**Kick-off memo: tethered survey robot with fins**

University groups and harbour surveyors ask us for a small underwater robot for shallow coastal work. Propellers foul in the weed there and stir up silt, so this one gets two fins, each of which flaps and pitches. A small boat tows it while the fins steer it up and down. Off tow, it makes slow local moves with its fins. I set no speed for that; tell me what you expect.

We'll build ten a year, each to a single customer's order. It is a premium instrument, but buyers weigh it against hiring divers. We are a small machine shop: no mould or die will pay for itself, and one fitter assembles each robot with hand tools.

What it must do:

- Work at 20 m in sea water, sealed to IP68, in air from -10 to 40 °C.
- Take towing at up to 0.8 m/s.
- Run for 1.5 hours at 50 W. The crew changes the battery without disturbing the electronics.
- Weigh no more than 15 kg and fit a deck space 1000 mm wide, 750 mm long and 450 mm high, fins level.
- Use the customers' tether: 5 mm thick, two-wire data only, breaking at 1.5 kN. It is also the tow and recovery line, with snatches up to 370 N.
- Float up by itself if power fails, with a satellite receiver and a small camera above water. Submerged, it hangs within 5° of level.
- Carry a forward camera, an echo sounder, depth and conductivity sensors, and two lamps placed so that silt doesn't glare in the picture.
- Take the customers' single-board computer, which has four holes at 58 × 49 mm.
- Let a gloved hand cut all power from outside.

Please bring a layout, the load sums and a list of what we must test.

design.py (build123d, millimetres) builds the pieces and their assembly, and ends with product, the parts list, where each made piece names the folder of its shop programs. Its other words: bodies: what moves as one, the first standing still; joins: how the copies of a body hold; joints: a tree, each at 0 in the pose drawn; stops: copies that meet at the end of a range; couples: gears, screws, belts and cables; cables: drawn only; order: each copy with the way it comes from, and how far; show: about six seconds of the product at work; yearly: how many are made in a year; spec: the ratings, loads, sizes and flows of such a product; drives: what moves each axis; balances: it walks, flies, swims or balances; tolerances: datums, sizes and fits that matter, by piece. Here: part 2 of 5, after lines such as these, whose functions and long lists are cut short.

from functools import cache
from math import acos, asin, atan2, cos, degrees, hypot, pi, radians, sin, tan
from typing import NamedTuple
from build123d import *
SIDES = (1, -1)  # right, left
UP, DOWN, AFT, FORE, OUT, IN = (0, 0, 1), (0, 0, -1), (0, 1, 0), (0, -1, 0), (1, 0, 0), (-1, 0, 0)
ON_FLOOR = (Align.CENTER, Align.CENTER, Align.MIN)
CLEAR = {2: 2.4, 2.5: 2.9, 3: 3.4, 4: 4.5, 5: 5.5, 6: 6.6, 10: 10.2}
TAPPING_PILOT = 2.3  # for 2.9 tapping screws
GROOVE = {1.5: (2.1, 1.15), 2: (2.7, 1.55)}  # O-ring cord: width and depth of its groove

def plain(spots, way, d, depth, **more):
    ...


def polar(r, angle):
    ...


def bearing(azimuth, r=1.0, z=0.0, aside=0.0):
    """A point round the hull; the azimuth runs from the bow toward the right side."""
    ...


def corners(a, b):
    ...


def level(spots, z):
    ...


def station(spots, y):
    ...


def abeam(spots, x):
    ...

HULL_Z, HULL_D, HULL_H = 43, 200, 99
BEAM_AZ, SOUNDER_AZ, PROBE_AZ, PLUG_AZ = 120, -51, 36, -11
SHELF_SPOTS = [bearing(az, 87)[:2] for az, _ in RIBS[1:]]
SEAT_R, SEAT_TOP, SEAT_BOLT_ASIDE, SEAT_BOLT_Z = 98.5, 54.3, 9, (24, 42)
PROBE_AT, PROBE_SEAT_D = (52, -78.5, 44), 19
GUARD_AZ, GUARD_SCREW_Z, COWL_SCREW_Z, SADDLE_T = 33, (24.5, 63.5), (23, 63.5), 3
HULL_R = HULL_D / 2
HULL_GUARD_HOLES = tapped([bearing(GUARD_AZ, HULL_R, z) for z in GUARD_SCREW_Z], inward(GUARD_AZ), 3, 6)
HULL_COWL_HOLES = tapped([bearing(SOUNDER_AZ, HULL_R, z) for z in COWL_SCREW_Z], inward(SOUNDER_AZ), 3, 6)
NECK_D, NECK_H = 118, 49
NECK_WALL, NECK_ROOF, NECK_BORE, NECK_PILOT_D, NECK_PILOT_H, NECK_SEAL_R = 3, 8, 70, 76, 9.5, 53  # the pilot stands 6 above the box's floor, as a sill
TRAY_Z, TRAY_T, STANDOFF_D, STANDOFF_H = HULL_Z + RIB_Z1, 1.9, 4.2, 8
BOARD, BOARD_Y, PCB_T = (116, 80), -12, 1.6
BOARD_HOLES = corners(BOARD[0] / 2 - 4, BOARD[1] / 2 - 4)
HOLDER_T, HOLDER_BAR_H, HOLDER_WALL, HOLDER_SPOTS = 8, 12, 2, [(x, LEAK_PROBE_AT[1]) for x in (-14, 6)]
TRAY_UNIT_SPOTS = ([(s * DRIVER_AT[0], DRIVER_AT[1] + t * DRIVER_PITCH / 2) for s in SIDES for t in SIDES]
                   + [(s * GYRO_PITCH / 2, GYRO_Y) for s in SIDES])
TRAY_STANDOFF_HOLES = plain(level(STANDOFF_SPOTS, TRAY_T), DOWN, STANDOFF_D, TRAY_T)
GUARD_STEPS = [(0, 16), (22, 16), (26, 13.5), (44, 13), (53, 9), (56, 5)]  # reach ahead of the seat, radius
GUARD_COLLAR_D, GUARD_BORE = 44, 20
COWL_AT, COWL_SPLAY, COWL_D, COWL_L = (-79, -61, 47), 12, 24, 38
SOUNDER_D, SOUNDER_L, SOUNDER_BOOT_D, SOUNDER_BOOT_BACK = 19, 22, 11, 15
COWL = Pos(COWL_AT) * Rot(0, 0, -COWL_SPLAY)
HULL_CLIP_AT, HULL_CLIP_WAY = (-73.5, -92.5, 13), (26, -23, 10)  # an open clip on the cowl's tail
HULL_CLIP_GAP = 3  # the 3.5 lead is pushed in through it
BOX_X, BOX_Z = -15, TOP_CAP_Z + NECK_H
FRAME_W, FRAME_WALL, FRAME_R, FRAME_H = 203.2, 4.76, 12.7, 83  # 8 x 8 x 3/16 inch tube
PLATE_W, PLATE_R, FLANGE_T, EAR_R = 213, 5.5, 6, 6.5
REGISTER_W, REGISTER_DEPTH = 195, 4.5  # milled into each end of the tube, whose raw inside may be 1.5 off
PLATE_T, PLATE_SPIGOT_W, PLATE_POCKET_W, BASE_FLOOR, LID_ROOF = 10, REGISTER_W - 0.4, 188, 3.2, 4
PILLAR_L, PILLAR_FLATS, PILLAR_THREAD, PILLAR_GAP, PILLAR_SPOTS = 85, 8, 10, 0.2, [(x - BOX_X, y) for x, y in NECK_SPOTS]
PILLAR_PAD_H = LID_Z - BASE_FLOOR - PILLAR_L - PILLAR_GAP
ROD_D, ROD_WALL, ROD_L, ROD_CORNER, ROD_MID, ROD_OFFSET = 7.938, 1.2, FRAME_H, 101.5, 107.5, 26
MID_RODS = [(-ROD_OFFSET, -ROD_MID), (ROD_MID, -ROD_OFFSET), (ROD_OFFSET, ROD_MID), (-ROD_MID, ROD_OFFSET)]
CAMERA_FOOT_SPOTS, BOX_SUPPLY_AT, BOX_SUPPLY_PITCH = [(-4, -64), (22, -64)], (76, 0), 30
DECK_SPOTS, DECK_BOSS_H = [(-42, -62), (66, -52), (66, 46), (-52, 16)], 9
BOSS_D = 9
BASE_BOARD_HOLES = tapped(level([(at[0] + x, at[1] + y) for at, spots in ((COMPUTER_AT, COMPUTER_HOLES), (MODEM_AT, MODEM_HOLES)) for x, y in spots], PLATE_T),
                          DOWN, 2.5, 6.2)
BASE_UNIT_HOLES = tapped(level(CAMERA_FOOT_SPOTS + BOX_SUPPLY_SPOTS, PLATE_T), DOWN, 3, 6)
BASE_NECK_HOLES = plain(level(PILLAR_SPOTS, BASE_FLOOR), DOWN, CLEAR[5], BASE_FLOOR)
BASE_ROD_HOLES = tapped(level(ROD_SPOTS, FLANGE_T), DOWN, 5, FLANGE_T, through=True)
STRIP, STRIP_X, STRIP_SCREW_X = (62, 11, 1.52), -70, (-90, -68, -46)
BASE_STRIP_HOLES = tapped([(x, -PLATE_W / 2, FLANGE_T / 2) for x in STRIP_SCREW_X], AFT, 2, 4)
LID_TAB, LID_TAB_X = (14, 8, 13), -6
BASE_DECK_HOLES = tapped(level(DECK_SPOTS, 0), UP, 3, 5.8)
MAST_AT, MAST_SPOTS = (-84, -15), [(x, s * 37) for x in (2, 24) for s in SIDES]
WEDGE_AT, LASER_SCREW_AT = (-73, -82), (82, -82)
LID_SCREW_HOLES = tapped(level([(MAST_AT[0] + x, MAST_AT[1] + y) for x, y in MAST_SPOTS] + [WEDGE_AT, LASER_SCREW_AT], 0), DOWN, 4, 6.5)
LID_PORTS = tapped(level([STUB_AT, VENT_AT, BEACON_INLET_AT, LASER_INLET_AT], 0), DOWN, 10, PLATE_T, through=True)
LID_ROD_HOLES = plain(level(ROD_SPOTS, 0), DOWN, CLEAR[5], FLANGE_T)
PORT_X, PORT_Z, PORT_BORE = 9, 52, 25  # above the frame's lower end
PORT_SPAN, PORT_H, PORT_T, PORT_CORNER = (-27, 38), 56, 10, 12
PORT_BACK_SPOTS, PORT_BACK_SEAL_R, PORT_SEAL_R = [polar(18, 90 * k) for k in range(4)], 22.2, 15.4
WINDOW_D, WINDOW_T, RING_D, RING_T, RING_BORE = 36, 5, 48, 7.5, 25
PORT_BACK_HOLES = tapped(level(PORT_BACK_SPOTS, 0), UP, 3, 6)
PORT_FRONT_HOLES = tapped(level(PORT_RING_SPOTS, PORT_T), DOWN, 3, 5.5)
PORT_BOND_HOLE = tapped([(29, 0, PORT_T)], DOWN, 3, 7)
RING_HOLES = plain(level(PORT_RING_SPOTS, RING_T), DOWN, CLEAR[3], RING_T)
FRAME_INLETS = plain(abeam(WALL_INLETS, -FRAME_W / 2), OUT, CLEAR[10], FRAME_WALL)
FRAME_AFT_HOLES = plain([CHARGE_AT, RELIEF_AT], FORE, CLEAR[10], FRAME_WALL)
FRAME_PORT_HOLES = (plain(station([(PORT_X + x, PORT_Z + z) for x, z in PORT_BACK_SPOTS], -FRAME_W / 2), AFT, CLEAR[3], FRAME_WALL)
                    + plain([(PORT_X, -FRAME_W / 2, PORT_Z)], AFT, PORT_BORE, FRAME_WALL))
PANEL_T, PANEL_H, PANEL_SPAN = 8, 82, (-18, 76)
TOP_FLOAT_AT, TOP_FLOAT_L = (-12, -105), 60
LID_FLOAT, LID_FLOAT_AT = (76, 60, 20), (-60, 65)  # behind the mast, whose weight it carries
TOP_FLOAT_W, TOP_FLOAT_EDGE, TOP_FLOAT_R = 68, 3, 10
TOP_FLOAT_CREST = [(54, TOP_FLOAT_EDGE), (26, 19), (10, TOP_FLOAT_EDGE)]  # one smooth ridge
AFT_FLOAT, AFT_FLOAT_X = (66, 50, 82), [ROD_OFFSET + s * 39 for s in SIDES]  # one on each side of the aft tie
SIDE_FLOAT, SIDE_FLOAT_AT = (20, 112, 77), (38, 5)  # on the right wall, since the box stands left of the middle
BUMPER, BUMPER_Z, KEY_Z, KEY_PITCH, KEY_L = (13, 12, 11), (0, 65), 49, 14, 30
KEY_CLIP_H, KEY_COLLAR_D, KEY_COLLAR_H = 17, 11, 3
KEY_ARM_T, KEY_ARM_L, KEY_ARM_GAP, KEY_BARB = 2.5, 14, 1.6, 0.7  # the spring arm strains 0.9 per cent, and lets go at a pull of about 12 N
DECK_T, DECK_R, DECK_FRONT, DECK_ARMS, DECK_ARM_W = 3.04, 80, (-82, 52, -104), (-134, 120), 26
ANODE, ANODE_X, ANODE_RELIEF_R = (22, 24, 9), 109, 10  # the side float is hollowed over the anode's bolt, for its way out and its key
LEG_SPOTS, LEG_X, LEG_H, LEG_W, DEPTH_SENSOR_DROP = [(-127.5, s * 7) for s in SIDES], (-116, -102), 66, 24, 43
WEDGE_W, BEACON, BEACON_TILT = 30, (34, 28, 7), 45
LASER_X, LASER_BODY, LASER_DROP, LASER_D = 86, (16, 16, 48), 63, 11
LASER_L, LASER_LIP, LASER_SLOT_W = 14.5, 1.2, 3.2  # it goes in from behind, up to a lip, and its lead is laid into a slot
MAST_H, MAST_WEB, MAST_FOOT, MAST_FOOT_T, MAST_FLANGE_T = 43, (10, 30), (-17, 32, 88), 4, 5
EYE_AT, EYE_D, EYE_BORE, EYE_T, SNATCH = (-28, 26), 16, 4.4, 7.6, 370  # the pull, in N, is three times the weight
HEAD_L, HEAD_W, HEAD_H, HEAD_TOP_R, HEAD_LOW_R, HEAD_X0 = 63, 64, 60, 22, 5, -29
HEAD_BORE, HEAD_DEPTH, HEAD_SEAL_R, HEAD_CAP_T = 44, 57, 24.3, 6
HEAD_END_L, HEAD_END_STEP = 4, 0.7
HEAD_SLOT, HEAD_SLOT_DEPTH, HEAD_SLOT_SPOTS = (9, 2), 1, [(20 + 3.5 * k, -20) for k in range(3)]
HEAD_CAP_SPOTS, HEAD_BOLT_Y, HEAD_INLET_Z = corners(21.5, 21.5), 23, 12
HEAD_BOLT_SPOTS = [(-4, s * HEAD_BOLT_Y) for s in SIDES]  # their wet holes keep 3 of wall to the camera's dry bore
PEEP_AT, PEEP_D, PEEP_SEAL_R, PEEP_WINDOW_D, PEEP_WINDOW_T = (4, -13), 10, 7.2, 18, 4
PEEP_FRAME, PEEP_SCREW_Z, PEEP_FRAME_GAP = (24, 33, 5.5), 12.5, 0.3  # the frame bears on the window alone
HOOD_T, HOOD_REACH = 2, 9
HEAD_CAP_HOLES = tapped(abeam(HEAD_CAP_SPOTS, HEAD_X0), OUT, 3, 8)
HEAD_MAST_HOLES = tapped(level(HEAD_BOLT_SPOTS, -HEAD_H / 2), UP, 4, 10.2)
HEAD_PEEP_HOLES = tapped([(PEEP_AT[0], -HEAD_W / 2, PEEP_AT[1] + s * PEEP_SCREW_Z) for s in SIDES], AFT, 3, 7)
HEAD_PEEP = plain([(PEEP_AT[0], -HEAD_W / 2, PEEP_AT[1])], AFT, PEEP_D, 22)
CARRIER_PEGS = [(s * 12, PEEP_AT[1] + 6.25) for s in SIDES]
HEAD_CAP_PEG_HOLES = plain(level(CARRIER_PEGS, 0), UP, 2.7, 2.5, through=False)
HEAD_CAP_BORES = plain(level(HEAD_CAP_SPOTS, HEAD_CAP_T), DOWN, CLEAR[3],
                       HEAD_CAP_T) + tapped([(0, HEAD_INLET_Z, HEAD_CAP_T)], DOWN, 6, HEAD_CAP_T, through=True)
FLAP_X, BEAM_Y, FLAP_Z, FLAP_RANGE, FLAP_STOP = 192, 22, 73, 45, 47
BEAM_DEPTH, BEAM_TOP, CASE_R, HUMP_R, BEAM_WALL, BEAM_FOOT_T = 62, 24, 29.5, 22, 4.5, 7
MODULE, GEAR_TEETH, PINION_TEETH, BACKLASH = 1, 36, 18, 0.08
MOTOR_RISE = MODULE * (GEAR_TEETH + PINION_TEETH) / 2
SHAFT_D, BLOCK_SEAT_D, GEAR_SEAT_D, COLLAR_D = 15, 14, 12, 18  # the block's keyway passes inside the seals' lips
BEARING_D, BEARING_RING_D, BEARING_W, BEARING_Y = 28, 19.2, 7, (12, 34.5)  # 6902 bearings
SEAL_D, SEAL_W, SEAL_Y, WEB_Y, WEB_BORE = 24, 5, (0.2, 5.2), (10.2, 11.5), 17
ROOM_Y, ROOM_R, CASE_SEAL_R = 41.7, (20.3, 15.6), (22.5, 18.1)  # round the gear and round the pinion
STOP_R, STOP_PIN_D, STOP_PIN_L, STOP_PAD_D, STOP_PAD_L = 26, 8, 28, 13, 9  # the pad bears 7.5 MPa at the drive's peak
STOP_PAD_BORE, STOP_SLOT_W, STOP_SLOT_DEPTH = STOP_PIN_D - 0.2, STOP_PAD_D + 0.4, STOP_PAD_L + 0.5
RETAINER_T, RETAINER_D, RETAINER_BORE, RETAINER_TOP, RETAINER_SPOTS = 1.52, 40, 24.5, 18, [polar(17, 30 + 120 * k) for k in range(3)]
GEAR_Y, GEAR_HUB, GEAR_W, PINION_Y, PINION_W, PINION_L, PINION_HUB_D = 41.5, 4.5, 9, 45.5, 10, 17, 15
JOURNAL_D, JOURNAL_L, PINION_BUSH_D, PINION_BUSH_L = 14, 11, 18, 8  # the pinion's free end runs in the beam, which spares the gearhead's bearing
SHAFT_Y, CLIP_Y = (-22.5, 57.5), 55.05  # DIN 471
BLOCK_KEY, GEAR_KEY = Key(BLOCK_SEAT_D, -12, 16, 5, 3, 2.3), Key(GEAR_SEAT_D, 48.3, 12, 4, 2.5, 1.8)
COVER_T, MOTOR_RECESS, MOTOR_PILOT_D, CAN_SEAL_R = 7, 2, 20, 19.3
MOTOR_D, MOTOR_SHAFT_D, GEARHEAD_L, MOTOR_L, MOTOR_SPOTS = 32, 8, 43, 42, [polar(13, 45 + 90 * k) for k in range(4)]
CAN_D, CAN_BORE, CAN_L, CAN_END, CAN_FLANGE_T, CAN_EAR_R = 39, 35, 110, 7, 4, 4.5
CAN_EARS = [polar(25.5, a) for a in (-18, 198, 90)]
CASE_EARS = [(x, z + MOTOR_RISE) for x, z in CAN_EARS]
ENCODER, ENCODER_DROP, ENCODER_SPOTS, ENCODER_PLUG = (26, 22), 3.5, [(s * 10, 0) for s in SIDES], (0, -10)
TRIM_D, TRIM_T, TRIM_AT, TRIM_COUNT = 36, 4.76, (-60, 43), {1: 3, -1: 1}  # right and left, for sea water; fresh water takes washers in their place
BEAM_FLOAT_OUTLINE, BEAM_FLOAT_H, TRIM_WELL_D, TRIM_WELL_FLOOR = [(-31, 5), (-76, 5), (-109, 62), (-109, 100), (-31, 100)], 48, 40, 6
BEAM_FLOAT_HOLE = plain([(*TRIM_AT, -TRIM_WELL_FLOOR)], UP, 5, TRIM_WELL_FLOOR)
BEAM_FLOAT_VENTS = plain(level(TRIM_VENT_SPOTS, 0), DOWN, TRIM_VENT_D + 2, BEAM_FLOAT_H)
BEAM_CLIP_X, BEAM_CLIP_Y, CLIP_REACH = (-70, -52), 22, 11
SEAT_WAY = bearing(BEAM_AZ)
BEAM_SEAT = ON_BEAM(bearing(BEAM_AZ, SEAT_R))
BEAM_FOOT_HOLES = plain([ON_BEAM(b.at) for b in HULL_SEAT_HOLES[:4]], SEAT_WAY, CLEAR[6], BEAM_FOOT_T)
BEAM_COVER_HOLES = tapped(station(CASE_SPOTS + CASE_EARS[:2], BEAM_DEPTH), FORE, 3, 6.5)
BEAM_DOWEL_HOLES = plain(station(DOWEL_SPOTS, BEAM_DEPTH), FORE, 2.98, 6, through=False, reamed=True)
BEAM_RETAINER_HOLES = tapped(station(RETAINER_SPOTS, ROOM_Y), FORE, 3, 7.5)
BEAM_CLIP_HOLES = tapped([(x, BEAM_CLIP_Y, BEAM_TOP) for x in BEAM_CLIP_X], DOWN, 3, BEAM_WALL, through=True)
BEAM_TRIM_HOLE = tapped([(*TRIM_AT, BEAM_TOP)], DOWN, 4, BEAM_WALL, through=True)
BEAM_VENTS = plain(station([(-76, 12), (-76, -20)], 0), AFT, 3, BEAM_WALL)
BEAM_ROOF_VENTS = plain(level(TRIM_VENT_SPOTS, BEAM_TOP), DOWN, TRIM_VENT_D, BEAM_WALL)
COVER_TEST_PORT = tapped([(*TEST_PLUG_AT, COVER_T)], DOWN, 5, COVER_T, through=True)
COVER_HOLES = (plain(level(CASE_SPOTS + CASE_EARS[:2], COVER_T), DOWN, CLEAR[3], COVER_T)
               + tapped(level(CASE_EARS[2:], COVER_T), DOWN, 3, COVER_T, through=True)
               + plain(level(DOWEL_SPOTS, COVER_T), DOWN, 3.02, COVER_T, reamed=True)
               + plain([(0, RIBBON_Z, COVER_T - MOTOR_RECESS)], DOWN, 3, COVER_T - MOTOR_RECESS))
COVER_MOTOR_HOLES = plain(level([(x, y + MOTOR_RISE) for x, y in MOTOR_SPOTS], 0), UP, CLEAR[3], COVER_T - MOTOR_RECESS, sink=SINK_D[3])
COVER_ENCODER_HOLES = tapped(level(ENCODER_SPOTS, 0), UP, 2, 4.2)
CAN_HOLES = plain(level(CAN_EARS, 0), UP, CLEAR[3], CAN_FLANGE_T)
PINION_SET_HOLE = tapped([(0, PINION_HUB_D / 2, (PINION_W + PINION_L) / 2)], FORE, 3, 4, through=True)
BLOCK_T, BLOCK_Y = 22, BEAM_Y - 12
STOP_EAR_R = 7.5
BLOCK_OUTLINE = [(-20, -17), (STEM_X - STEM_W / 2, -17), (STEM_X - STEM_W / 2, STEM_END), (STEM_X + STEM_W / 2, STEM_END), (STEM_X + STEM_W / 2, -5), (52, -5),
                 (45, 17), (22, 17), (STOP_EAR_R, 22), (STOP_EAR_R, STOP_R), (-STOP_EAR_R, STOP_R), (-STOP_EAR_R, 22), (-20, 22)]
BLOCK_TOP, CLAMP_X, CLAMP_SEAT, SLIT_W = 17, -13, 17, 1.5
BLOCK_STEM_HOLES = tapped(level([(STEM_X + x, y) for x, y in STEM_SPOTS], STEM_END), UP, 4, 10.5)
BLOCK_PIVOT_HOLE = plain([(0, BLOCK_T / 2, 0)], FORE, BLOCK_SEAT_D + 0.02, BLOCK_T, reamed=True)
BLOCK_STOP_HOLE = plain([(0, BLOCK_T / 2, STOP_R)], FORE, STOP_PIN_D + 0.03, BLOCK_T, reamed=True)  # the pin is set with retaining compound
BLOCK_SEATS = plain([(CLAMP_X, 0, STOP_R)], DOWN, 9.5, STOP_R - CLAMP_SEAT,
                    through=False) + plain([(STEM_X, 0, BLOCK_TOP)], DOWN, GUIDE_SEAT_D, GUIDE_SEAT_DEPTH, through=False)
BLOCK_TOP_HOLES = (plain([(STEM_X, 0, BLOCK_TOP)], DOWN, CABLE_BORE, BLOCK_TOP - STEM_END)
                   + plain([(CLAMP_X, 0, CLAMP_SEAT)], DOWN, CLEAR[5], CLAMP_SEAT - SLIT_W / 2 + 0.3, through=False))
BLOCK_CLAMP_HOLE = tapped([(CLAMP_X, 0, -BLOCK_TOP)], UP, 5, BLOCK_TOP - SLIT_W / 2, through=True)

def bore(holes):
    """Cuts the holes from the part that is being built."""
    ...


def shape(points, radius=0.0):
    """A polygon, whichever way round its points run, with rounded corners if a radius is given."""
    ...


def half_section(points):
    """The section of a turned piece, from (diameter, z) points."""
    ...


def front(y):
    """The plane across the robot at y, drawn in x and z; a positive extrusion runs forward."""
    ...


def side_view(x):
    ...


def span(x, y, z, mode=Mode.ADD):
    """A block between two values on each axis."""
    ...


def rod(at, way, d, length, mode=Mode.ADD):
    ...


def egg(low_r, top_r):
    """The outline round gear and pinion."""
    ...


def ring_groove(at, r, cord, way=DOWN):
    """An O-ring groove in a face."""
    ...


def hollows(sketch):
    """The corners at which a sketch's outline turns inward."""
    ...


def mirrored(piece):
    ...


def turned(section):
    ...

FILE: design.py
@cache
def make_trim_weight():
    with BuildPart() as p:
        with BuildSketch():
            Circle(TRIM_D / 2)
            Circle(2.5, mode=Mode.SUBTRACT)
        extrude(amount=TRIM_T)
    return p.part


@cache
def make_tray():
    with BuildPart() as p:
        with BuildSketch():
            add(shape(sorted(SHELF_SPOTS, key=lambda at: atan2(at[1], at[0]))))
            offset(amount=5.5)
            with Locations(SHELF_SPOTS + TRAY_UNIT_SPOTS + HOLDER_SPOTS):
                Circle(CLEAR[3] / 2, mode=Mode.SUBTRACT)
        extrude(amount=TRAY_T)
        bore(TRAY_STANDOFF_HOLES)
    return p.part


@cache
def make_control_board():
    with BuildPart() as p:
        with BuildSketch():
            RectangleRounded(*BOARD, 3)
            with Locations(BOARD_HOLES):
                Circle(1.6, mode=Mode.SUBTRACT)
        extrude(amount=PCB_T)
    return p.part


def saddle_screws(holes):
    """Clearance holes with a flat seat in a saddle that lies on the hull."""
    for h in holes:
        away = -Vector(h.way)
        rod(Vector(h.at) - away, away, CLEAR[3], SADDLE_T + 2, Mode.SUBTRACT)
        rod(Vector(h.at) + away * SADDLE_T, away, 6.2, 30, Mode.SUBTRACT)


@cache
def make_probe_guard():
    """Origin: that of the hull."""
    axis = Plane(PROBE_AT, x_dir=OUT, z_dir=FORE)
    tip = GUARD_STEPS[-1][0]
    with BuildPart() as p:
        rod(bearing(GUARD_AZ, HULL_R - 6, PROBE_AT[2]), bearing(GUARD_AZ), GUARD_COLLAR_D + 3, 12)
        Cylinder(HULL_R + SADDLE_T + 0.5, HULL_H, align=ON_FLOOR, mode=Mode.INTERSECT)
        barrel = axis * half_section([(0, -14), (2 * GUARD_STEPS[0][1], -14)] + [(2 * r, z) for z, r in GUARD_STEPS[1:]] + [(0, tip)])
        revolve(barrel, Axis(PROBE_AT, FORE))
        Cylinder(HULL_R, HULL_H, align=ON_FLOOR, mode=Mode.SUBTRACT)
        rod(axis.from_local_coords((0, 0, -14)), FORE, GUARD_BORE, tip + 3, Mode.SUBTRACT)
        with BuildSketch(axis.offset(tip)):
            with Locations((3, -2)):
                SlotOverall(9, 2.5, rotation=90)
            with Locations((-3, -1)):
                SlotOverall(5, 2.5, rotation=90)
        extrude(amount=-12, mode=Mode.SUBTRACT)
        rod(axis.from_local_coords((0, 0, 32)), DOWN, 10, 20, Mode.SUBTRACT)  # water way
        saddle_screws(HULL_GUARD_HOLES)
    return p.part


@cache
def make_sounder_cowl():
    """Origin: that of the hull."""
    clip, clip_z = Plane(HULL_CLIP_AT, x_dir=Vector(HULL_CLIP_WAY).cross(Vector(UP)), z_dir=HULL_CLIP_WAY), HULL_CLIP_AT[2]
    with BuildPart() as p:
        with BuildSketch(Plane(bearing(SOUNDER_AZ, HULL_R - 5), x_dir=bearing(SOUNDER_AZ, 0, 0, 1), z_dir=bearing(SOUNDER_AZ))):
            add(shape([(-12, COWL_SCREW_Z[1] + 4.5), (-12, 34), (-5, 17), (12, clip_z - 5), (26, clip_z - 5), (26, clip_z + 5), (12, 26),
                       (12, COWL_SCREW_Z[1] + 4.5)], 3))
        extrude(amount=12)
        Cylinder(HULL_R + SADDLE_T + 0.5, HULL_H, align=ON_FLOOR, mode=Mode.INTERSECT)
        with Locations(COWL):
            rod((0, 10, 0), FORE, COWL_D, COWL_L + 10)
        chamfer(p.edges().filter_by(GeomType.CIRCLE).sort_by(Axis.Y)[0], 1)
        rod(HULL_CLIP_AT, (-HULL_CLIP_AT[0], -HULL_CLIP_AT[1], 0), 6.5, 20)
        rod(clip.from_local_coords((0, 0, -3.5)), HULL_CLIP_WAY, 11, 7)
        rod(clip.from_local_coords((0, 0, -4.5)), HULL_CLIP_WAY, 6, 9, Mode.SUBTRACT)
        with Locations(clip):
            span((0, 7), (-HULL_CLIP_GAP / 2, HULL_CLIP_GAP / 2), (-4.5, 4.5), Mode.SUBTRACT)
        Cylinder(HULL_R, HULL_H, align=ON_FLOOR, mode=Mode.SUBTRACT)
        with Locations(COWL):
            rod((0, -COWL_L, 0), AFT, SOUNDER_D + 0.2, SOUNDER_L, Mode.SUBTRACT)
            span((-3.3, 3.3), (-COWL_L, SOUNDER_BOOT_BACK + 3.3 - COWL_L), (-COWL_D / 2, 0), Mode.SUBTRACT)
        saddle_screws(HULL_COWL_HOLES)
    return p.part


# ---- Equipment box

def frame_line(width):
    """A rounded square that runs parallel to the frame's wall."""
    with BuildSketch(mode=Mode.PRIVATE) as s:
        RectangleRounded(width, width, FRAME_R - (FRAME_W - width) / 2)
    return s.sketch


def box_plate(floor, bosses):
    """Base and lid, with z into the box: a flange with its O-ring groove, a spigot, and a pocket with bosses."""
    width, depth = GROOVE[2]
    with BuildPart(mode=Mode.PRIVATE) as p:
        with BuildSketch() as outline:
            RectangleRounded(PLATE_W, PLATE_W, PLATE_R)
            with Locations(MID_RODS):
                Circle(EAR_R)
            fillet(hollows(outline.sketch_local), 6.5)
        extrude(amount=FLANGE_T)
        extrude(frame_line(PLATE_SPIGOT_W), amount=PLATE_T)
        with BuildSketch(Plane.XY.offset(FLANGE_T)):
            add(frame_line(FRAME_W - FRAME_WALL + width))
            add(frame_line(FRAME_W - FRAME_WALL - width), mode=Mode.SUBTRACT)
        extrude(amount=-depth, mode=Mode.SUBTRACT)
        with BuildSketch(Plane.XY.offset(floor)):
            RectangleRounded(PLATE_POCKET_W, PLATE_POCKET_W, 6.5)
        extrude(amount=PLATE_T, mode=Mode.SUBTRACT)
        for d, height, spots in bosses:
            with Locations(spots):
                Cylinder(d / 2, height, align=ON_FLOOR)
    return p.part


@cache
def make_box_base():
    bosses = [(BOSS_D, PLATE_T, [h.at[:2] for h in BASE_BOARD_HOLES + BASE_UNIT_HOLES]), (BOSS_D, DECK_BOSS_H, DECK_SPOTS)]
    with BuildPart() as p:
        add(box_plate(BASE_FLOOR, bosses))
        rod((-BOX_X, 0, 0), UP, NECK_PILOT_D + 0.15, BASE_FLOOR, Mode.SUBTRACT)
        bore(BASE_BOARD_HOLES + BASE_UNIT_HOLES + BASE_NECK_HOLES + BASE_ROD_HOLES + BASE_DECK_HOLES + BASE_STRIP_HOLES)
    return p.part


@cache
def make_box_lid():
    """Origin: the middle of its top face."""
    bosses = [(BOSS_D + 1, PLATE_T, [h.at[:2] for h in LID_SCREW_HOLES]), (2 * BOSS_D, PLATE_T, [h.at[:2] for h in LID_PORTS]),
              (BOSS_D + 1, PILLAR_PAD_H, PILLAR_SPOTS)]
    with BuildPart() as p:
        add(box_plate(LID_ROOF, bosses))
        mirror(about=Plane.XY, mode=Mode.REPLACE)
        bore(LID_SCREW_HOLES + LID_PORTS + LID_ROD_HOLES)
    return p.part


@cache
def make_box_frame():
    with BuildPart() as p:
        with BuildSketch():
            add(frame_line(FRAME_W))
            add(frame_line(FRAME_W - 2 * FRAME_WALL), mode=Mode.SUBTRACT)
        extrude(amount=FRAME_H)
        for z in (0, FRAME_H - REGISTER_DEPTH):
            extrude(Plane.XY.offset(z) * frame_line(REGISTER_W), amount=REGISTER_DEPTH, mode=Mode.SUBTRACT)
        bore(FRAME_INLETS + FRAME_AFT_HOLES + FRAME_PORT_HOLES)
    return p.part


@cache
def make_tie_sleeve():
    with BuildPart() as p:
        with BuildSketch():
            Circle(ROD_D / 2)
            Circle(ROD_D / 2 - ROD_WALL, mode=Mode.SUBTRACT)
        extrude(amount=ROD_L)
    return p.part


@cache
def make_port_plate():
    with BuildPart() as p:
        with BuildSketch():
            with Locations((sum(PORT_SPAN) / 2, 0)):
                RectangleRounded(PORT_SPAN[1] - PORT_SPAN[0], PORT_H, PORT_CORNER)
            Circle(PORT_BORE / 2, mode=Mode.SUBTRACT)
        extrude(amount=PORT_T)
        ring_groove((0, 0, 0), PORT_BACK_SEAL_R, 1.5, UP)
        ring_groove((0, 0, PORT_T), PORT_SEAL_R, 1.5)
        bore(PORT_BACK_HOLES + PORT_FRONT_HOLES + PORT_BOND_HOLE)
    return p.part


def disc_section(d, t):
    return [(0, 0), (d - 0.6, 0), (d, 0.3), (d, t - 0.3), (d - 0.6, t), (0, t)]


@cache
def make_port_window():
    return turned(disc_section(WINDOW_D, WINDOW_T))


RING_OUTSIDE = [(RING_D, 0), (RING_D, RING_T - 0.4), (RING_D - 0.8, RING_T)]
RING_INSIDE = [(WINDOW_D + 0.3, 0), (WINDOW_D + 0.3, WINDOW_T + 0.1), (RING_BORE, WINDOW_T + 0.1), (RING_BORE, RING_T - 1.5), (RING_BORE + 3, RING_T)]


@cache
def make_port_ring():
    with BuildPart() as p:
        revolve(half_section(RING_OUTSIDE + RING_INSIDE[::-1]), Axis.Z)
        bore(RING_HOLES)
    return p.part


CAMERA_Y, CAMERA_SPOTS, CAMERA_WALL = -80, corners(14, 14), 6


@cache
def make_camera_bracket():
    """Origin: that of the box."""
    top, y = FLANGE_T + PORT_Z + 20, CAMERA_FOOT_SPOTS[0][1]
    with BuildPart() as p:
        span((PORT_X - 20, PORT_X + 20), (CAMERA_Y, y + 5), (PLATE_T, PLATE_T + 3))
        span((PORT_X - 20, PORT_X + 20), (CAMERA_Y, CAMERA_Y + CAMERA_WALL), (PLATE_T, top))
        with BuildSketch(side_view(PORT_X)):
            add(shape([(CAMERA_Y + CAMERA_WALL, PLATE_T + 3), (y + 5, PLATE_T + 3), (CAMERA_Y + CAMERA_WALL, PLATE_T + 32)]))
        extrude(amount=1.5, both=True)
        with BuildSketch(front(CAMERA_Y)):
            with Locations((PORT_X, FLANGE_T + PORT_Z)):
                RectangleRounded(20, 22, 4)
        extrude(amount=-CAMERA_WALL, mode=Mode.SUBTRACT)
        bore(plain(level(CAMERA_FOOT_SPOTS, PLATE_T + 3), DOWN, CLEAR[3], 3))
        bore(plain(station([(PORT_X + x, FLANGE_T + PORT_Z + z) for x, z in CAMERA_SPOTS], CAMERA_Y), AFT, 1.7, CAMERA_WALL))
    return p.part


def panel(x0, x1):
    """Rigid closed-cell polyurethane foam, drawn in the plane of the frame's front wall."""
    with BuildPart() as p:
        with BuildSketch():
            with Locations(((x0 + x1) / 2, FRAME_H / 2)):
                RectangleRounded(x1 - x0, PANEL_H, 1)
            with Locations((PORT_X + sum(PORT_SPAN) / 2, PORT_Z + 5)):
                RectangleRounded(PORT_SPAN[1] - PORT_SPAN[0] + 1, PORT_H + 11, PORT_CORNER, mode=Mode.SUBTRACT)
        extrude(amount=PANEL_T)
    return p.part


@cache
def make_port_panel():
    return panel(PANEL_SPAN[0] + 1, PORT_X + PORT_SPAN[1] - 1)


@cache
def make_side_panel():
    return panel(PORT_X + PORT_SPAN[1] + 1, PANEL_SPAN[1])


@cache
def make_top_float():
    with BuildPart() as p:
        with BuildSketch() as s:
            add(shape([(0, 0), (TOP_FLOAT_W, 0), (TOP_FLOAT_W, TOP_FLOAT_EDGE), *TOP_FLOAT_CREST, (0, TOP_FLOAT_EDGE)]))
            fillet([v for v in s.vertices() if 0 < v.X < TOP_FLOAT_W], TOP_FLOAT_R)
        extrude(amount=TOP_FLOAT_L)
    return p.part


def float_block(size):
    with BuildPart() as p:
        with BuildSketch():
            RectangleRounded(*size[:2], 5)
        extrude(amount=size[2])
    return p.part


@cache
def make_aft_float():
    return float_block(AFT_FLOAT)


@cache
def make_lid_float():
    return float_block(LID_FLOAT)


@cache
def make_side_float():
    with BuildPart() as p:
        add(float_block(SIDE_FLOAT))
        rod((ANODE_X - BOX_X - (FRAME_W + SIDE_FLOAT[0]) / 2, -SIDE_FLOAT_AT[0], 0), UP, 2 * ANODE_RELIEF_R, SIDE_FLOAT[2], Mode.SUBTRACT)
    return p.part


@cache
def make_lid_tab():
    """The lid is lifted by it. Origin: on the lid's top, at its front edge."""
    (width, reach, drop), wall = LID_TAB, 2.5
    with BuildPart() as p:
        with BuildSketch(side_view(0)):
            add(shape([(0, 0), (0, -FLANGE_T), (wall - reach, -FLANGE_T), (wall - reach, -drop), (-reach, -drop), (-reach, -3), (3 - reach, 0)]))
        extrude(amount=width / 2, both=True)
    return p.part


@cache
def make_rubbing_strip():
    """Origin: under its middle screw."""
    with BuildPart() as p:
        with BuildSketch():
            with Locations((STRIP_X - STRIP_SCREW_X[1], STRIP[1] / 2)):
                RectangleRounded(*STRIP[:2], 1)
            with Locations([(x - STRIP_SCREW_X[1], FLANGE_T / 2) for x in STRIP_SCREW_X]):
                Circle(CLEAR[2] / 2, mode=Mode.SUBTRACT)
        extrude(amount=STRIP[2])
    return p.part


ROD_TO_WALL = ROD_MID - FRAME_W / 2


@cache
def make_bumper():
    with BuildPart() as p:
        span((-BUMPER[0] / 2, BUMPER[0] / 2), (ROD_TO_WALL - 0.3, ROD_TO_WALL - 0.3 - BUMPER[1]), (0, BUMPER[2]))
        fillet(p.edges().filter_by(Axis.Z), 2.5)
        rod((0, 0, 0), UP, ROD_D + 0.3, BUMPER[2], Mode.SUBTRACT)
    return p.part


@cache
def make_key():
    """The magnet key clips onto a tie; pulled off, it switches the robot off. A flat jaw slides along the wall, and the outer arm alone springs."""
    back, seat = ROD_TO_WALL - 0.3, ROD_D / 2 + 0.05
    body, root, barb = -3.5, -KEY_ARM_L, KEY_BARB - seat
    arm = body - KEY_ARM_GAP
    with BuildPart() as p:
        with BuildSketch():
            add(shape([(root - 3, back), (7, back), (7, seat + 0.6), (5.5, seat), (0, seat), (0, body), (root, body), (root, arm), (0, arm), (2.3, barb), (2.9, barb),
                       (7, arm - 0.6), (7, arm - KEY_ARM_T), (root - 3, arm - KEY_ARM_T)]))
            Circle(seat, mode=Mode.SUBTRACT)
        extrude(amount=KEY_CLIP_H / 2, both=True)
        for s in SIDES:
            rod((-6, 1, s * KEY_PITCH / 2), IN, 9, KEY_L - 6)
            rod((-KEY_L, 1, s * KEY_PITCH / 2), OUT, 6.2, 20, Mode.SUBTRACT)
        span((-KEY_L + 4, -6), (1, 4), (-KEY_PITCH / 2 + 3.5, KEY_PITCH / 2 - 3.5))
    return p.part


@cache
def make_key_collar():
    with BuildPart() as p:
        with BuildSketch():
            Circle(KEY_COLLAR_D / 2)
            Circle(ROD_D / 2 + 0.15, mode=Mode.SUBTRACT)
        extrude(amount=KEY_COLLAR_H)
    return p.part


DECK_HOLES = [(x + BOX_X, y) for x, y in DECK_SPOTS]


@cache
def make_deck():
    """Origin: on the hull's axis."""
    (x0, x1, y), (left, right), arm = DECK_FRONT, DECK_ARMS, DECK_ARM_W / 2
    aft = [polar(DECK_R + 3, a) for a in (22.5, 67.5, 112.5, 157.5)]
    with BuildPart() as p:
        with BuildSketch():
            add(shape([(x0, y), (x1, y), (aft[0][0], -arm), (right, -arm), (right, arm), (aft[0][0], arm), *aft, (aft[3][0], arm), (left, arm), (left, -arm),
                       (x0, -arm)], 4))
            Circle(NECK_D / 2 + 0.5, mode=Mode.SUBTRACT)
            with Locations(((x0 + x1) / 2, y + 20)):
                SlotOverall(x1 - x0 - 20, 24, mode=Mode.SUBTRACT)
            with Locations(DECK_HOLES + LEG_SPOTS):
                Circle(CLEAR[3] / 2, mode=Mode.SUBTRACT)
            with Locations((ANODE_X, 0)):
                Circle(CLEAR[4] / 2, mode=Mode.SUBTRACT)
        extrude(amount=DECK_T)
    return p.part


@cache
def make_sensor_leg():
    """Origin: on the hull's axis, at the deck's underside."""
    x0, x1 = LEG_X
    with BuildPart() as p:
        with BuildSketch(front(0)):
            add(shape([(DECK_ARMS[0] + 1, 0), (x1, 0), (x1, -LEG_H), (x0 + 5, -LEG_H), (x0, -DEPTH_SENSOR_DROP - 7), (x0, -16), (DECK_ARMS[0] + 2, -10)], 1.5))
        extrude(amount=LEG_W / 2, both=True)
        rod((x0, 0, -DEPTH_SENSOR_DROP), OUT, 10.2, x1 - x0 - 3, Mode.SUBTRACT)
        rod((x1, 0, -DEPTH_SENSOR_DROP), IN, 4, 4, Mode.SUBTRACT)
        bore(plain(level(LEG_SPOTS, 0), DOWN, TAPPING_PILOT, 8.5, through=False))
    return p.part


LID_EDGE = -PLATE_W / 2 - 0.3
BEACON_SEAT = Pos(0, LID_EDGE - 4, -4) * Rot(BEACON_TILT, 0, 0) * Pos(0, 3, 3)


@cache
def make_beacon_wedge():
    """Origin: on the lid's top, abreast of its screw, on the box's middle line."""
    seat = lambda y: tuple((BEACON_SEAT * Pos(0, y, 0)).position)[1:]
    with BuildPart() as p:
        with BuildSketch(side_view(0)):
            add(shape([(WEDGE_AT[1] + 6, 0), (LID_EDGE, 0), (LID_EDGE, seat(-11)[1] - 2), (seat(-11)[0], seat(-11)[1] - 2), seat(-11), seat(11),
                       (WEDGE_AT[1] - 9, 5), (WEDGE_AT[1] + 6, 5)]))
        extrude(amount=WEDGE_W / 2, both=True)
        bore(plain([(0, WEDGE_AT[1], 5)], DOWN, CLEAR[4], 5))
    return p.part


LASER_Y = -FRAME_W / 2 - 4.5 - LASER_BODY[1] / 2


@cache
def make_laser_holder():
    """Origin: on the lid's top, on the box's middle line."""
    w, depth, h = LASER_BODY
    top, slot = -LASER_DROP + h / 2, LASER_SLOT_W / 2
    with BuildPart() as p:
        span((-w / 2, w / 2), (LASER_Y - depth / 2, LASER_Y + depth / 2), (top - h, top))
        chamfer(p.edges().filter_by(Axis.X).group_by(Axis.Z)[-1].sort_by(Axis.Y)[0], 8)
        fillet(p.edges().filter_by(Axis.Y).group_by(Axis.Z)[0], 3)
        for s in SIDES:
            span((s * 2.5, s * 5.5), (LID_EDGE, LID_EDGE - 12), (top - 5, 0))
        span((-5.5, 5.5), (LID_EDGE - 12, LID_EDGE), (-4, 5))
        span((-w / 2, w / 2), (LASER_Y, -FRAME_W / 2 - 0.8), (top - h + 4, top - h + 14))  # a pad that passes a knock to the wall
        rod((-w / 2, LASER_Y, 10 - LASER_DROP), IN, 4, 4)
        span((-9, 5.5), (LID_EDGE, LASER_SCREW_AT[1] + 6), (0, 5))
        span((-slot, slot), (LID_EDGE - 12, LID_EDGE - 1), (-4, 5), Mode.SUBTRACT)
        rod((0, LASER_Y - depth / 2, -LASER_DROP), AFT, LASER_D - 2, LASER_LIP, Mode.SUBTRACT)
        rod((0, LASER_Y - depth / 2 + LASER_LIP, -LASER_DROP), AFT, LASER_D + 0.3, depth - LASER_LIP, Mode.SUBTRACT)
        span((-slot, slot), (LID_EDGE - 4 - slot, LASER_Y + depth / 2), (-LASER_DROP, top), Mode.SUBTRACT)
        with BuildSketch(front(LASER_Y - depth / 2)):
            with Locations([(x, top - h + 8) for x in (-4, 0, 4)]):
                SlotOverall(8, 1.8, rotation=90)
        extrude(amount=-3, mode=Mode.SUBTRACT)
        bore(plain([(LASER_SCREW_AT[0] - LASER_X, LASER_SCREW_AT[1], 5)], DOWN, CLEAR[4], 5))
    return p.part

# ---- Mast and head

@cache
def make_mast():
    """Milled from the sides: a web between foot and flange, from which the eye stands off."""
    (x0, x1, length), (web_t, web_w) = MAST_FOOT, MAST_WEB
    half, wide, under, middle = web_w / 2, web_w / 2 + 4, MAST_H - MAST_FLANGE_T, x0 + web_t / 2
    with BuildPart() as p:
        with BuildSketch():
            with Locations(((x0 + x1) / 2, 0)):
                RectangleRounded(x1 - x0, length, 5)
        extrude(amount=MAST_FOOT_T)
        with BuildSketch(side_view(x0)) as s:
            add(shape([(-wide, 0), (wide, 0), (wide, MAST_FOOT_T), (half, MAST_FOOT_T), (half, under), (wide, under), (wide, MAST_H), (-wide, MAST_H),
                       (-wide, under), (-half, under), (-half, MAST_FOOT_T), (-wide, MAST_FOOT_T)]))
            fillet(hollows(s.sketch_local), 3.3)  # the cutter's radius
        extrude(amount=web_t)
        with BuildSketch(Plane.XY.offset(MAST_H)):
            with Locations((HEAD_BOLT_SPOTS[0][0], 0)):
                RectangleRounded(2 * (HEAD_BOLT_SPOTS[0][0] - x0), 2 * HEAD_BOLT_Y + 11, 5)
        extrude(amount=-MAST_FLANGE_T)
        with BuildSketch(front(0)):
            with Locations(EYE_AT):
                Circle(EYE_D / 2)
                Rectangle(middle - EYE_AT[0], EYE_D, align=(Align.MIN, Align.CENTER))
            add(shape([(EYE_AT[0] + 3, EYE_AT[1] - EYE_D / 2), (x0, EYE_AT[1] - EYE_D), (middle, EYE_AT[1] - EYE_D), (middle, EYE_AT[1] - EYE_D / 2)]))
        extrude(amount=EYE_T / 2, both=True)
        rod((EYE_AT[0], -5, EYE_AT[1]), AFT, EYE_BORE, 10, Mode.SUBTRACT)
        bore(plain(level(MAST_SPOTS, MAST_FOOT_T), DOWN, CLEAR[4], MAST_FOOT_T))
        bore(plain(level(HEAD_BOLT_SPOTS, MAST_H), DOWN, CLEAR[4], MAST_FLANGE_T) + plain(level(HEAD_BOLT_SPOTS, 0), UP, 8, MAST_FOOT_T))
    return p.part


def head_outline(less=0.0):
    with BuildSketch(mode=Mode.PRIVATE) as s:
        Rectangle(HEAD_W - 2 * less, HEAD_H - 2 * less)
        fillet(s.vertices().group_by(Axis.Y)[-1], HEAD_TOP_R - less)
        fillet(s.vertices().group_by(Axis.Y)[0], HEAD_LOW_R)
    return s.sketch


@cache
def make_head():
    """Origin: on its axis, over the mast."""
    with BuildPart() as p:
        extrude(side_view(HEAD_X0) * head_outline(), amount=HEAD_L - HEAD_END_L)
        extrude(side_view(HEAD_X0) * head_outline(HEAD_END_STEP), amount=HEAD_L)
        with BuildSketch(front(-HEAD_W / 2)):
            with Locations(HEAD_SLOT_SPOTS):
                SlotOverall(*HEAD_SLOT, rotation=90)
        extrude(amount=-HEAD_SLOT_DEPTH, mode=Mode.SUBTRACT)
        rod((HEAD_X0, 0, 0), OUT, HEAD_BORE, HEAD_DEPTH, Mode.SUBTRACT)
        ring_groove((HEAD_X0, 0, 0), HEAD_SEAL_R, 1.5, OUT)
        ring_groove(HEAD_PEEP[0].at, PEEP_SEAL_R, 1.5, AFT)
        bore(HEAD_CAP_HOLES + HEAD_MAST_HOLES + HEAD_PEEP_HOLES + HEAD_PEEP)
    return p.part


@cache
def make_head_cap():
    with BuildPart() as p:
        extrude(head_outline(0.5), amount=HEAD_CAP_T)
        bore(HEAD_CAP_BORES + HEAD_CAP_PEG_HOLES)
    return p.part


@cache
def make_head_window():
    return turned(disc_section(PEEP_WINDOW_D, PEEP_WINDOW_T))


@cache
def make_window_frame():
    with BuildPart() as p:
        with BuildSketch():
            RectangleRounded(*PEEP_FRAME[:2], 7)
        extrude(amount=PEEP_FRAME[2])
        with BuildSketch():  # the hood
            RectangleRounded(PEEP_FRAME[0], PEEP_FRAME[1] + 2 * HOOD_T, 7)
            RectangleRounded(*PEEP_FRAME[:2], 7, mode=Mode.SUBTRACT)
            Rectangle(PEEP_FRAME[0] - 5, PEEP_FRAME[1], align=(Align.CENTER, Align.MIN), mode=Mode.INTERSECT)
        extrude(amount=HOOD_REACH)
        rod((0, 0, 0), UP, PEEP_WINDOW_D + 0.4, PEEP_WINDOW_T - PEEP_FRAME_GAP, Mode.SUBTRACT)
        bore(plain([(0, 0, 0)], UP, PEEP_WINDOW_D - 3, PEEP_FRAME[2]) + plain([(0, s * PEEP_SCREW_Z, 0) for s in SIDES], UP, CLEAR[3], PEEP_FRAME[2]))
    return p.part


# the camera's lens stands right behind the window, and the satellite receiver lies in the crown; both are above the water when the robot floats
HEAD_CAMERA_D, HEAD_CAMERA_L, HEAD_CAMERA_Y, COMPASS, GNSS = 9.5, 30, 0.5 - HEAD_W / 2, (18, 16, 5), (18, 18, 7)
COMPASS_AT, GNSS_AT, SHELF_T = (13, 0, PEEP_AT[1] + 7.5), (13, 0, 10), 2.5
# a set screw, reached from the open end, holds the camera; with it undone the camera comes out through the window's hole, and frees the carrier
CAMERA_SET_L, CAMERA_BOSS_L = 6, 11
CAMERA_SET_HOLE = plain([(PEEP_AT[0] - CAMERA_BOSS_L, HEAD_CAMERA_Y + HEAD_CAMERA_L - 4, PEEP_AT[1])], OUT, CLEAR[3], CAMERA_BOSS_L)
# the three units plug into a socket block just inside the open end, and the cable's eight cores into its front
HEAD_SOCKET, HEAD_SOCKET_X, HEAD_PLUG, HEAD_PLUG_DEPTH = (7, 14, 4.5), -15.5, (8, 11, 3), 3.5


@cache
def make_head_carrier():
    """Three shelves between two rings that slide into the head's bore."""
    low, high, end, camera_back = COMPASS_AT[2], GNSS_AT[2], HEAD_X0 + HEAD_DEPTH, (PEEP_AT[0], HEAD_CAMERA_Y + HEAD_CAMERA_L, PEEP_AT[1])
    with BuildPart() as p:
        rod((HEAD_X0 + 0.3, 0, 0), OUT, HEAD_BORE - 0.4, HEAD_DEPTH - 0.3)
        rod((HEAD_X0, 0, 0), OUT, HEAD_BORE - 5, HEAD_DEPTH, Mode.SUBTRACT)
        span((HEAD_X0 + 4, end - 4), (-HEAD_W, HEAD_W), (-HEAD_H, HEAD_H), Mode.SUBTRACT)
        span((HEAD_X0 + 0.3, end), (-19, 19), (low - SHELF_T, low))
        span((GNSS_AT[0] - GNSS[0] / 2 - 1, end), (-19, 19), (high - SHELF_T, high))
        span((HEAD_X0 + 0.3, HEAD_SOCKET_X + HEAD_SOCKET[0] / 2), (-19, 19), (high - SHELF_T, high))
        span((-11, 0), (3, 13), (low - SHELF_T, low), Mode.SUBTRACT)
        rod(CAMERA_SET_HOLE[0].at, OUT, 8, CAMERA_BOSS_L)
        rod(Vector(camera_back) + Vector(0, 2), FORE, HEAD_CAMERA_D + 3.5, 10)
        rod(camera_back, FORE, HEAD_CAMERA_D + 0.2, HEAD_CAMERA_L, Mode.SUBTRACT)
        rod(camera_back, AFT, 6, 2, Mode.SUBTRACT)
        bore(CAMERA_SET_HOLE + plain([CAMERA_SET_HOLE[0].at], OUT, 4, 4, through=False))
        for at in abeam(CARRIER_PEGS, HEAD_X0 + 1):
            rod(at, IN, 2.4, 3)
    return p.part


# ---- Beam and flap drive

def case_outline(root=None):
    """The gear case seen from the front, with the beam out to root."""
    with BuildSketch(mode=Mode.PRIVATE) as s:
        with BuildLine():
            x0 = -CASE_R if root is None else root
            if root is None:
                ThreePointArc((-CASE_R, 0), (0, -CASE_R), (CASE_R, 0))
            else:
                Polyline((root, 0), (root, -CASE_R), (0, -CASE_R))
                RadiusArc((0, -CASE_R), (CASE_R, 0), -CASE_R)
            Polyline((CASE_R, 0), (CASE_R, BEAM_TOP), (x0, BEAM_TOP), (x0, 0))
        make_face()
        fillet([v for v in s.vertices() if abs(v.X) == CASE_R and v.Y == BEAM_TOP], 1)
        with Locations((0, MOTOR_RISE)):
            Circle(HUMP_R)
        fillet(hollows(s.sketch_local), 6.5)
    return s.sketch


BEAM_ROOT = -129


def beam_outline(side=1):
    return (front(0) if side > 0 else Plane((0, 0, 0), x_dir=IN, z_dir=AFT)) * case_outline(BEAM_ROOT)


def beam_hollow(side=1):
    """Open to the water from below and from behind."""
    foot = lambda y: ((SEAT_R + BEAM_FOOT_T - (y + BEAM_Y) * SEAT_WAY[1]) / SEAT_WAY[0] - FLAP_X, y)
    points = [foot(BEAM_WALL), (-CASE_R - 0.5, BEAM_WALL), (-CASE_R - 0.5, BEAM_DEPTH + 20), foot(BEAM_DEPTH + 20)]
    return Plane.XY.offset(-CASE_R) * shape([(side * x, y) for x, y in points], 6.5)


@cache
def make_right_beam():
    width, depth = GROOVE[1.5]
    seat = Plane(BEAM_SEAT, x_dir=UP, z_dir=SEAT_WAY)
    with BuildPart() as p:
        extrude(beam_outline(), amount=-BEAM_DEPTH)
        split(bisect_by=seat, keep=Keep.TOP)
        extrude(beam_hollow(), amount=CASE_R + BEAM_TOP - BEAM_WALL, dir=UP, mode=Mode.SUBTRACT)
        extrude(front(BEAM_DEPTH) * egg(*ROOM_R), amount=BEAM_DEPTH - ROOM_Y, mode=Mode.SUBTRACT)
        with BuildSketch(front(BEAM_DEPTH)):
            add(egg(*(r + width / 2 for r in CASE_SEAL_R)))
            add(egg(*(r - width / 2 for r in CASE_SEAL_R)), mode=Mode.SUBTRACT)
        extrude(amount=depth, mode=Mode.SUBTRACT)
        for start, end, d in ((0, WEB_Y[0], SEAL_D), (*WEB_Y, WEB_BORE), (WEB_Y[1], ROOM_Y, SEAL_D), (BEARING_Y[0], ROOM_Y, BEARING_D)):
            rod((0, start, 0), AFT, d, end - start, Mode.SUBTRACT)
        rod((0, ROOM_Y, MOTOR_RISE), FORE, PINION_BUSH_D, PINION_BUSH_L, Mode.SUBTRACT)
        for at, way, d in (((0, ROOM_Y, 0), FORE, BEARING_D), ((0, ROOM_Y, MOTOR_RISE), FORE, PINION_BUSH_D), ((0, 0, 0), AFT, SEAL_D)):
            with Locations(Plane(at, z_dir=way)):
                Cone(d / 2 + 0.4, d / 2, 0.4, align=ON_FLOOR, mode=Mode.SUBTRACT)
        with BuildSketch(front(0)):
            with BuildLine() as track:
                CenterArc((0, 0), STOP_R, 90 - FLAP_STOP, 2 * FLAP_STOP)
            SlotArc(track.edge(), STOP_SLOT_W)
        extrude(amount=-STOP_SLOT_DEPTH, mode=Mode.SUBTRACT)
        bore(BEAM_FOOT_HOLES + BEAM_COVER_HOLES + BEAM_DOWEL_HOLES + BEAM_RETAINER_HOLES + BEAM_CLIP_HOLES + BEAM_TRIM_HOLE + BEAM_VENTS + BEAM_ROOF_VENTS)
    return p.part


@cache
def make_left_beam():
    return mirrored(make_right_beam())


@cache
def make_right_beam_float():
    """Origin: under the beam's roof, over the flap axis."""
    with BuildPart() as p:
        extrude(shape(BEAM_FLOAT_OUTLINE, 7), amount=BEAM_FLOAT_H, dir=DOWN)
        rod((*TRIM_AT, -TRIM_WELL_FLOOR), DOWN, TRIM_WELL_D, BEAM_FLOAT_H, Mode.SUBTRACT)
        bore(BEAM_FLOAT_HOLE + BEAM_FLOAT_VENTS)
    return p.part


@cache
def make_left_beam_float():
    return mirrored(make_right_beam_float())


@cache
def make_gear_cover():
    with BuildPart() as p:
        with BuildSketch() as s:
            add(case_outline())
            with Locations(CASE_EARS[2]):
                Circle(CAN_EAR_R)
            fillet([v for v in hollows(s.sketch_local) if v.Y > MOTOR_RISE + 10], 3.3)
        extrude(amount=COVER_T)
        rod((0, MOTOR_RISE, COVER_T), DOWN, CAN_BORE, MOTOR_RECESS, Mode.SUBTRACT)
        rod((0, MOTOR_RISE, 0), UP, MOTOR_PILOT_D - 4, COVER_T, Mode.SUBTRACT)
        rod((0, MOTOR_RISE, COVER_T - MOTOR_RECESS), DOWN, MOTOR_PILOT_D + 0.03, 2, Mode.SUBTRACT)
        ring_groove((0, MOTOR_RISE, COVER_T), CAN_SEAL_R, 1.5)
        bore(COVER_HOLES + COVER_TEST_PORT + COVER_MOTOR_HOLES + COVER_ENCODER_HOLES)
    return p.part


CAN_OUTSIDE = [(CAN_D - 6, CAN_L), (CAN_D, CAN_L - 3), (CAN_D, CAN_FLANGE_T)]
CAN_INSIDE = [(CAN_BORE + 1, 0), (CAN_BORE, 0.5), (CAN_BORE, CAN_L - CAN_END), (10, CAN_L - CAN_END)]


@cache
def make_motor_can():
    with BuildPart() as p:
        with BuildSketch() as s:
            Circle(HUMP_R)
            with Locations(CAN_EARS):
                Circle(CAN_EAR_R)
            fillet(hollows(s.sketch_local), 3.3)
        extrude(amount=CAN_FLANGE_T)
        revolve(half_section([(0, CAN_L)] + CAN_OUTSIDE + [(0, CAN_FLANGE_T)]), Axis.Z)
        revolve(half_section([(0, 0)] + CAN_INSIDE + [(10, CAN_L), (0, CAN_L)]), Axis.Z, mode=Mode.SUBTRACT)
        bore(CAN_HOLES)
    return p.part


COLLAR_Y = (BEARING_Y[0] + BEARING_W, BEARING_Y[1])
TRACK_Y, GEAR_SHOULDER_Y = (-1, 0.3), GEAR_Y - 0.2  # a cone leads the lips onto their track
SHAFT_FRONT = [(BLOCK_SEAT_D - 1.2, SHAFT_Y[0]), (BLOCK_SEAT_D, SHAFT_Y[0] + 1.5), (BLOCK_SEAT_D, TRACK_Y[0]), (SHAFT_D, TRACK_Y[1]), (SHAFT_D, COLLAR_Y[0])]
SHAFT_REAR = [(SHAFT_D, COLLAR_Y[1]), (SHAFT_D, GEAR_SHOULDER_Y - 0.4), (SHAFT_D - 0.8, GEAR_SHOULDER_Y), (GEAR_SEAT_D, GEAR_SHOULDER_Y), (GEAR_SEAT_D, SHAFT_Y[1] - 0.4),
              (GEAR_SEAT_D - 0.8, SHAFT_Y[1])]
CLIP_GROOVE, MAGNET_SEAT = (11.5, 1.1), (6.1, 2.5)
SPACER_D, SPACER_BORE, SPACER_L = BEARING_D - 0.1, RETAINER_BORE, COLLAR_Y[1] - COLLAR_Y[0]  # between the outer rings
SPACER_OUTSIDE = disc_section(SPACER_D, SPACER_L)[1:-1]


@cache
def make_bearing_spacer():
    return turned([(SPACER_BORE, 0)] + SPACER_OUTSIDE + [(SPACER_BORE, SPACER_L)])


@cache
def make_flap_shaft():
    groove = [(GEAR_SEAT_D, CLIP_Y), (CLIP_GROOVE[0], CLIP_Y), (CLIP_GROOVE[0], CLIP_Y + CLIP_GROOVE[1]), (GEAR_SEAT_D, CLIP_Y + CLIP_GROOVE[1])]
    collar = [(COLLAR_D, y) for y in COLLAR_Y]
    with BuildPart() as p:
        revolve(half_section([(0, SHAFT_Y[0])] + SHAFT_FRONT + collar + SHAFT_REAR[:-2] + groove + SHAFT_REAR[-2:] + [(0, SHAFT_Y[1])]), Axis.Z)
        rod((0, 0, SHAFT_Y[1]), DOWN, *MAGNET_SEAT, Mode.SUBTRACT)
        for key in (BLOCK_KEY, GEAR_KEY):
            with BuildSketch(side_view(key.d / 2)):
                with Locations((0, key.middle)):
                    SlotOverall(key.length, key.width, rotation=90)
            extrude(amount=-key.depth, mode=Mode.SUBTRACT)
    return p.part


def teeth(count):
    """Involute teeth, 20 degrees, with the first one on +x."""
    pitch_r = MODULE * count / 2
    base, tip, root = pitch_r * cos(radians(20)), pitch_r + MODULE, pitch_r - 1.25 * MODULE
    involute = lambda r: tan(acos(min(base / r, 1))) - acos(min(base / r, 1))
    half = lambda r: degrees((pi * MODULE / 2 - BACKLASH) / (2 * pitch_r) + involute(pitch_r) - involute(r))
    start = max(base, root)
    radii = [start + (tip - start) * k / 4 for k in range(5)]
    with BuildSketch(mode=Mode.PRIVATE) as s:
        with BuildLine():
            for k in range(count):
                a, step = 360 * k / count, 360 / count
                for t in SIDES:
                    Spline(*[polar(r, a + t * half(r)) for r in radii])
                    if start > root:
                        Line(polar(root, a + t * half(start)), polar(start, a + t * half(start)))
                ThreePointArc(polar(tip, a - half(tip)), polar(tip, a), polar(tip, a + half(tip)))
                ThreePointArc(polar(root, a + half(start)), polar(root, a + step / 2), polar(root, a + step - half(start)))
        make_face()
    return s.sketch


GEAR_KEYWAY, PINION_KEYWAY = GEAR_KEY.keyway, (2, 5)  # DIN 6885: width, and reach from the axis
GEAR_HUB_OUTSIDE = [(18.5, 0), (18.5, 0.8), (20, 1.4), (20, GEAR_HUB - 0.8), (21.6, GEAR_HUB)]


@cache
def make_gear():
    with BuildPart() as p:
        extrude(Plane.XY.offset(GEAR_HUB) * teeth(GEAR_TEETH), amount=GEAR_W)
        revolve(half_section([(0, 0), *GEAR_HUB_OUTSIDE, (0, GEAR_HUB)]), Axis.Z)
        rod((0, 0, 0), UP, GEAR_SEAT_D + 0.02, GEAR_HUB + GEAR_W, Mode.SUBTRACT)
        Cone(GEAR_SEAT_D / 2 + 0.4, GEAR_SEAT_D / 2, 0.4, align=ON_FLOOR, mode=Mode.SUBTRACT)
        span((0, GEAR_KEYWAY[1]), (-GEAR_KEYWAY[0] / 2, GEAR_KEYWAY[0] / 2), (0, GEAR_HUB + GEAR_W), Mode.SUBTRACT)
    return p.part


JOURNAL_OUTSIDE = [(JOURNAL_D - 1.05, -JOURNAL_L), (JOURNAL_D - 0.05, 0.8 - JOURNAL_L), (JOURNAL_D - 0.05, 0)]


@cache
def make_pinion():
    with BuildPart() as p:
        extrude(teeth(PINION_TEETH), amount=PINION_W)
        rod((0, 0, PINION_W), UP, PINION_HUB_D, PINION_L - PINION_W)
        revolve(half_section([(0, -JOURNAL_L), *JOURNAL_OUTSIDE, (0, 0)]), Axis.Z)
        rod((0, 0, -JOURNAL_L), UP, MOTOR_SHAFT_D + 0.02, JOURNAL_L + PINION_L, Mode.SUBTRACT)
        with Locations(Plane((0, 0, PINION_L), z_dir=DOWN)):
            Cone(MOTOR_SHAFT_D / 2 + 0.4, MOTOR_SHAFT_D / 2, 0.4, align=ON_FLOOR, mode=Mode.SUBTRACT)
        span((0, PINION_KEYWAY[1]), (-PINION_KEYWAY[0] / 2, PINION_KEYWAY[0] / 2), (-JOURNAL_L, PINION_L), Mode.SUBTRACT)
        bore(PINION_SET_HOLE)
    return p.part


@cache
def make_retainer():
    with BuildPart() as p:
        with BuildSketch():
            Circle(RETAINER_D / 2)
            Circle(RETAINER_BORE / 2, mode=Mode.SUBTRACT)
            with Locations((0, RETAINER_TOP + 2)):
                Rectangle(RETAINER_D, 4, mode=Mode.SUBTRACT)
            with Locations(RETAINER_SPOTS):
                Circle(CLEAR[3] / 2, mode=Mode.SUBTRACT)
        extrude(amount=RETAINER_T)
    return p.part


@cache
def make_encoder_board():
    with BuildPart() as p:
        with BuildSketch():
            with Locations((0, -ENCODER_DROP)):
                RectangleRounded(*ENCODER, 4)
            with Locations(ENCODER_SPOTS):
                Circle(1.1, mode=Mode.SUBTRACT)
        extrude(amount=PCB_T)
    return p.part


@cache
def make_cable_clip():
    with BuildPart() as p:
        with BuildSketch(side_view(0)):
            add(shape([(-4.5, 0), (17, 0), (17, 6.5), (4.5, 6.5), (4.5, 3.5), (-4.5, 3.5)], 1))
            with Locations((CLIP_REACH, 1.3)):
                RectangleRounded(9, 6.6, 2, mode=Mode.SUBTRACT)
        extrude(amount=4, both=True)
        bore(plain([(0, 0, 3.5)], DOWN, CLEAR[3], 3.5))
    return p.part


def block_outline():
    with BuildSketch(front(0), mode=Mode.PRIVATE) as s:
        add(shape(BLOCK_OUTLINE))
        with Locations((0, STOP_R)):
            Circle(STOP_EAR_R)
        fillet(hollows(s.sketch_local), 3.3)  # the cutter's radius
        fillet(s.vertices().group_by(Axis.X)[0], 2)
    return s.sketch


@cache
def make_shoulder_block():
    with BuildPart() as p:
        extrude(block_outline(), amount=BLOCK_T / 2, both=True)
        span((-21, 0), (-BLOCK_T, BLOCK_T), (-SLIT_W / 2, SLIT_W / 2), Mode.SUBTRACT)
        span((0, BLOCK_KEY.keyway[1]), (-BLOCK_T, BLOCK_T), (-BLOCK_KEY.width / 2, BLOCK_KEY.width / 2), Mode.SUBTRACT)
        bore(BLOCK_SEATS)
        bore(BLOCK_PIVOT_HOLE + BLOCK_STOP_HOLE + BLOCK_TOP_HOLES + BLOCK_CLAMP_HOLE + BLOCK_STEM_HOLES)
    return p.part
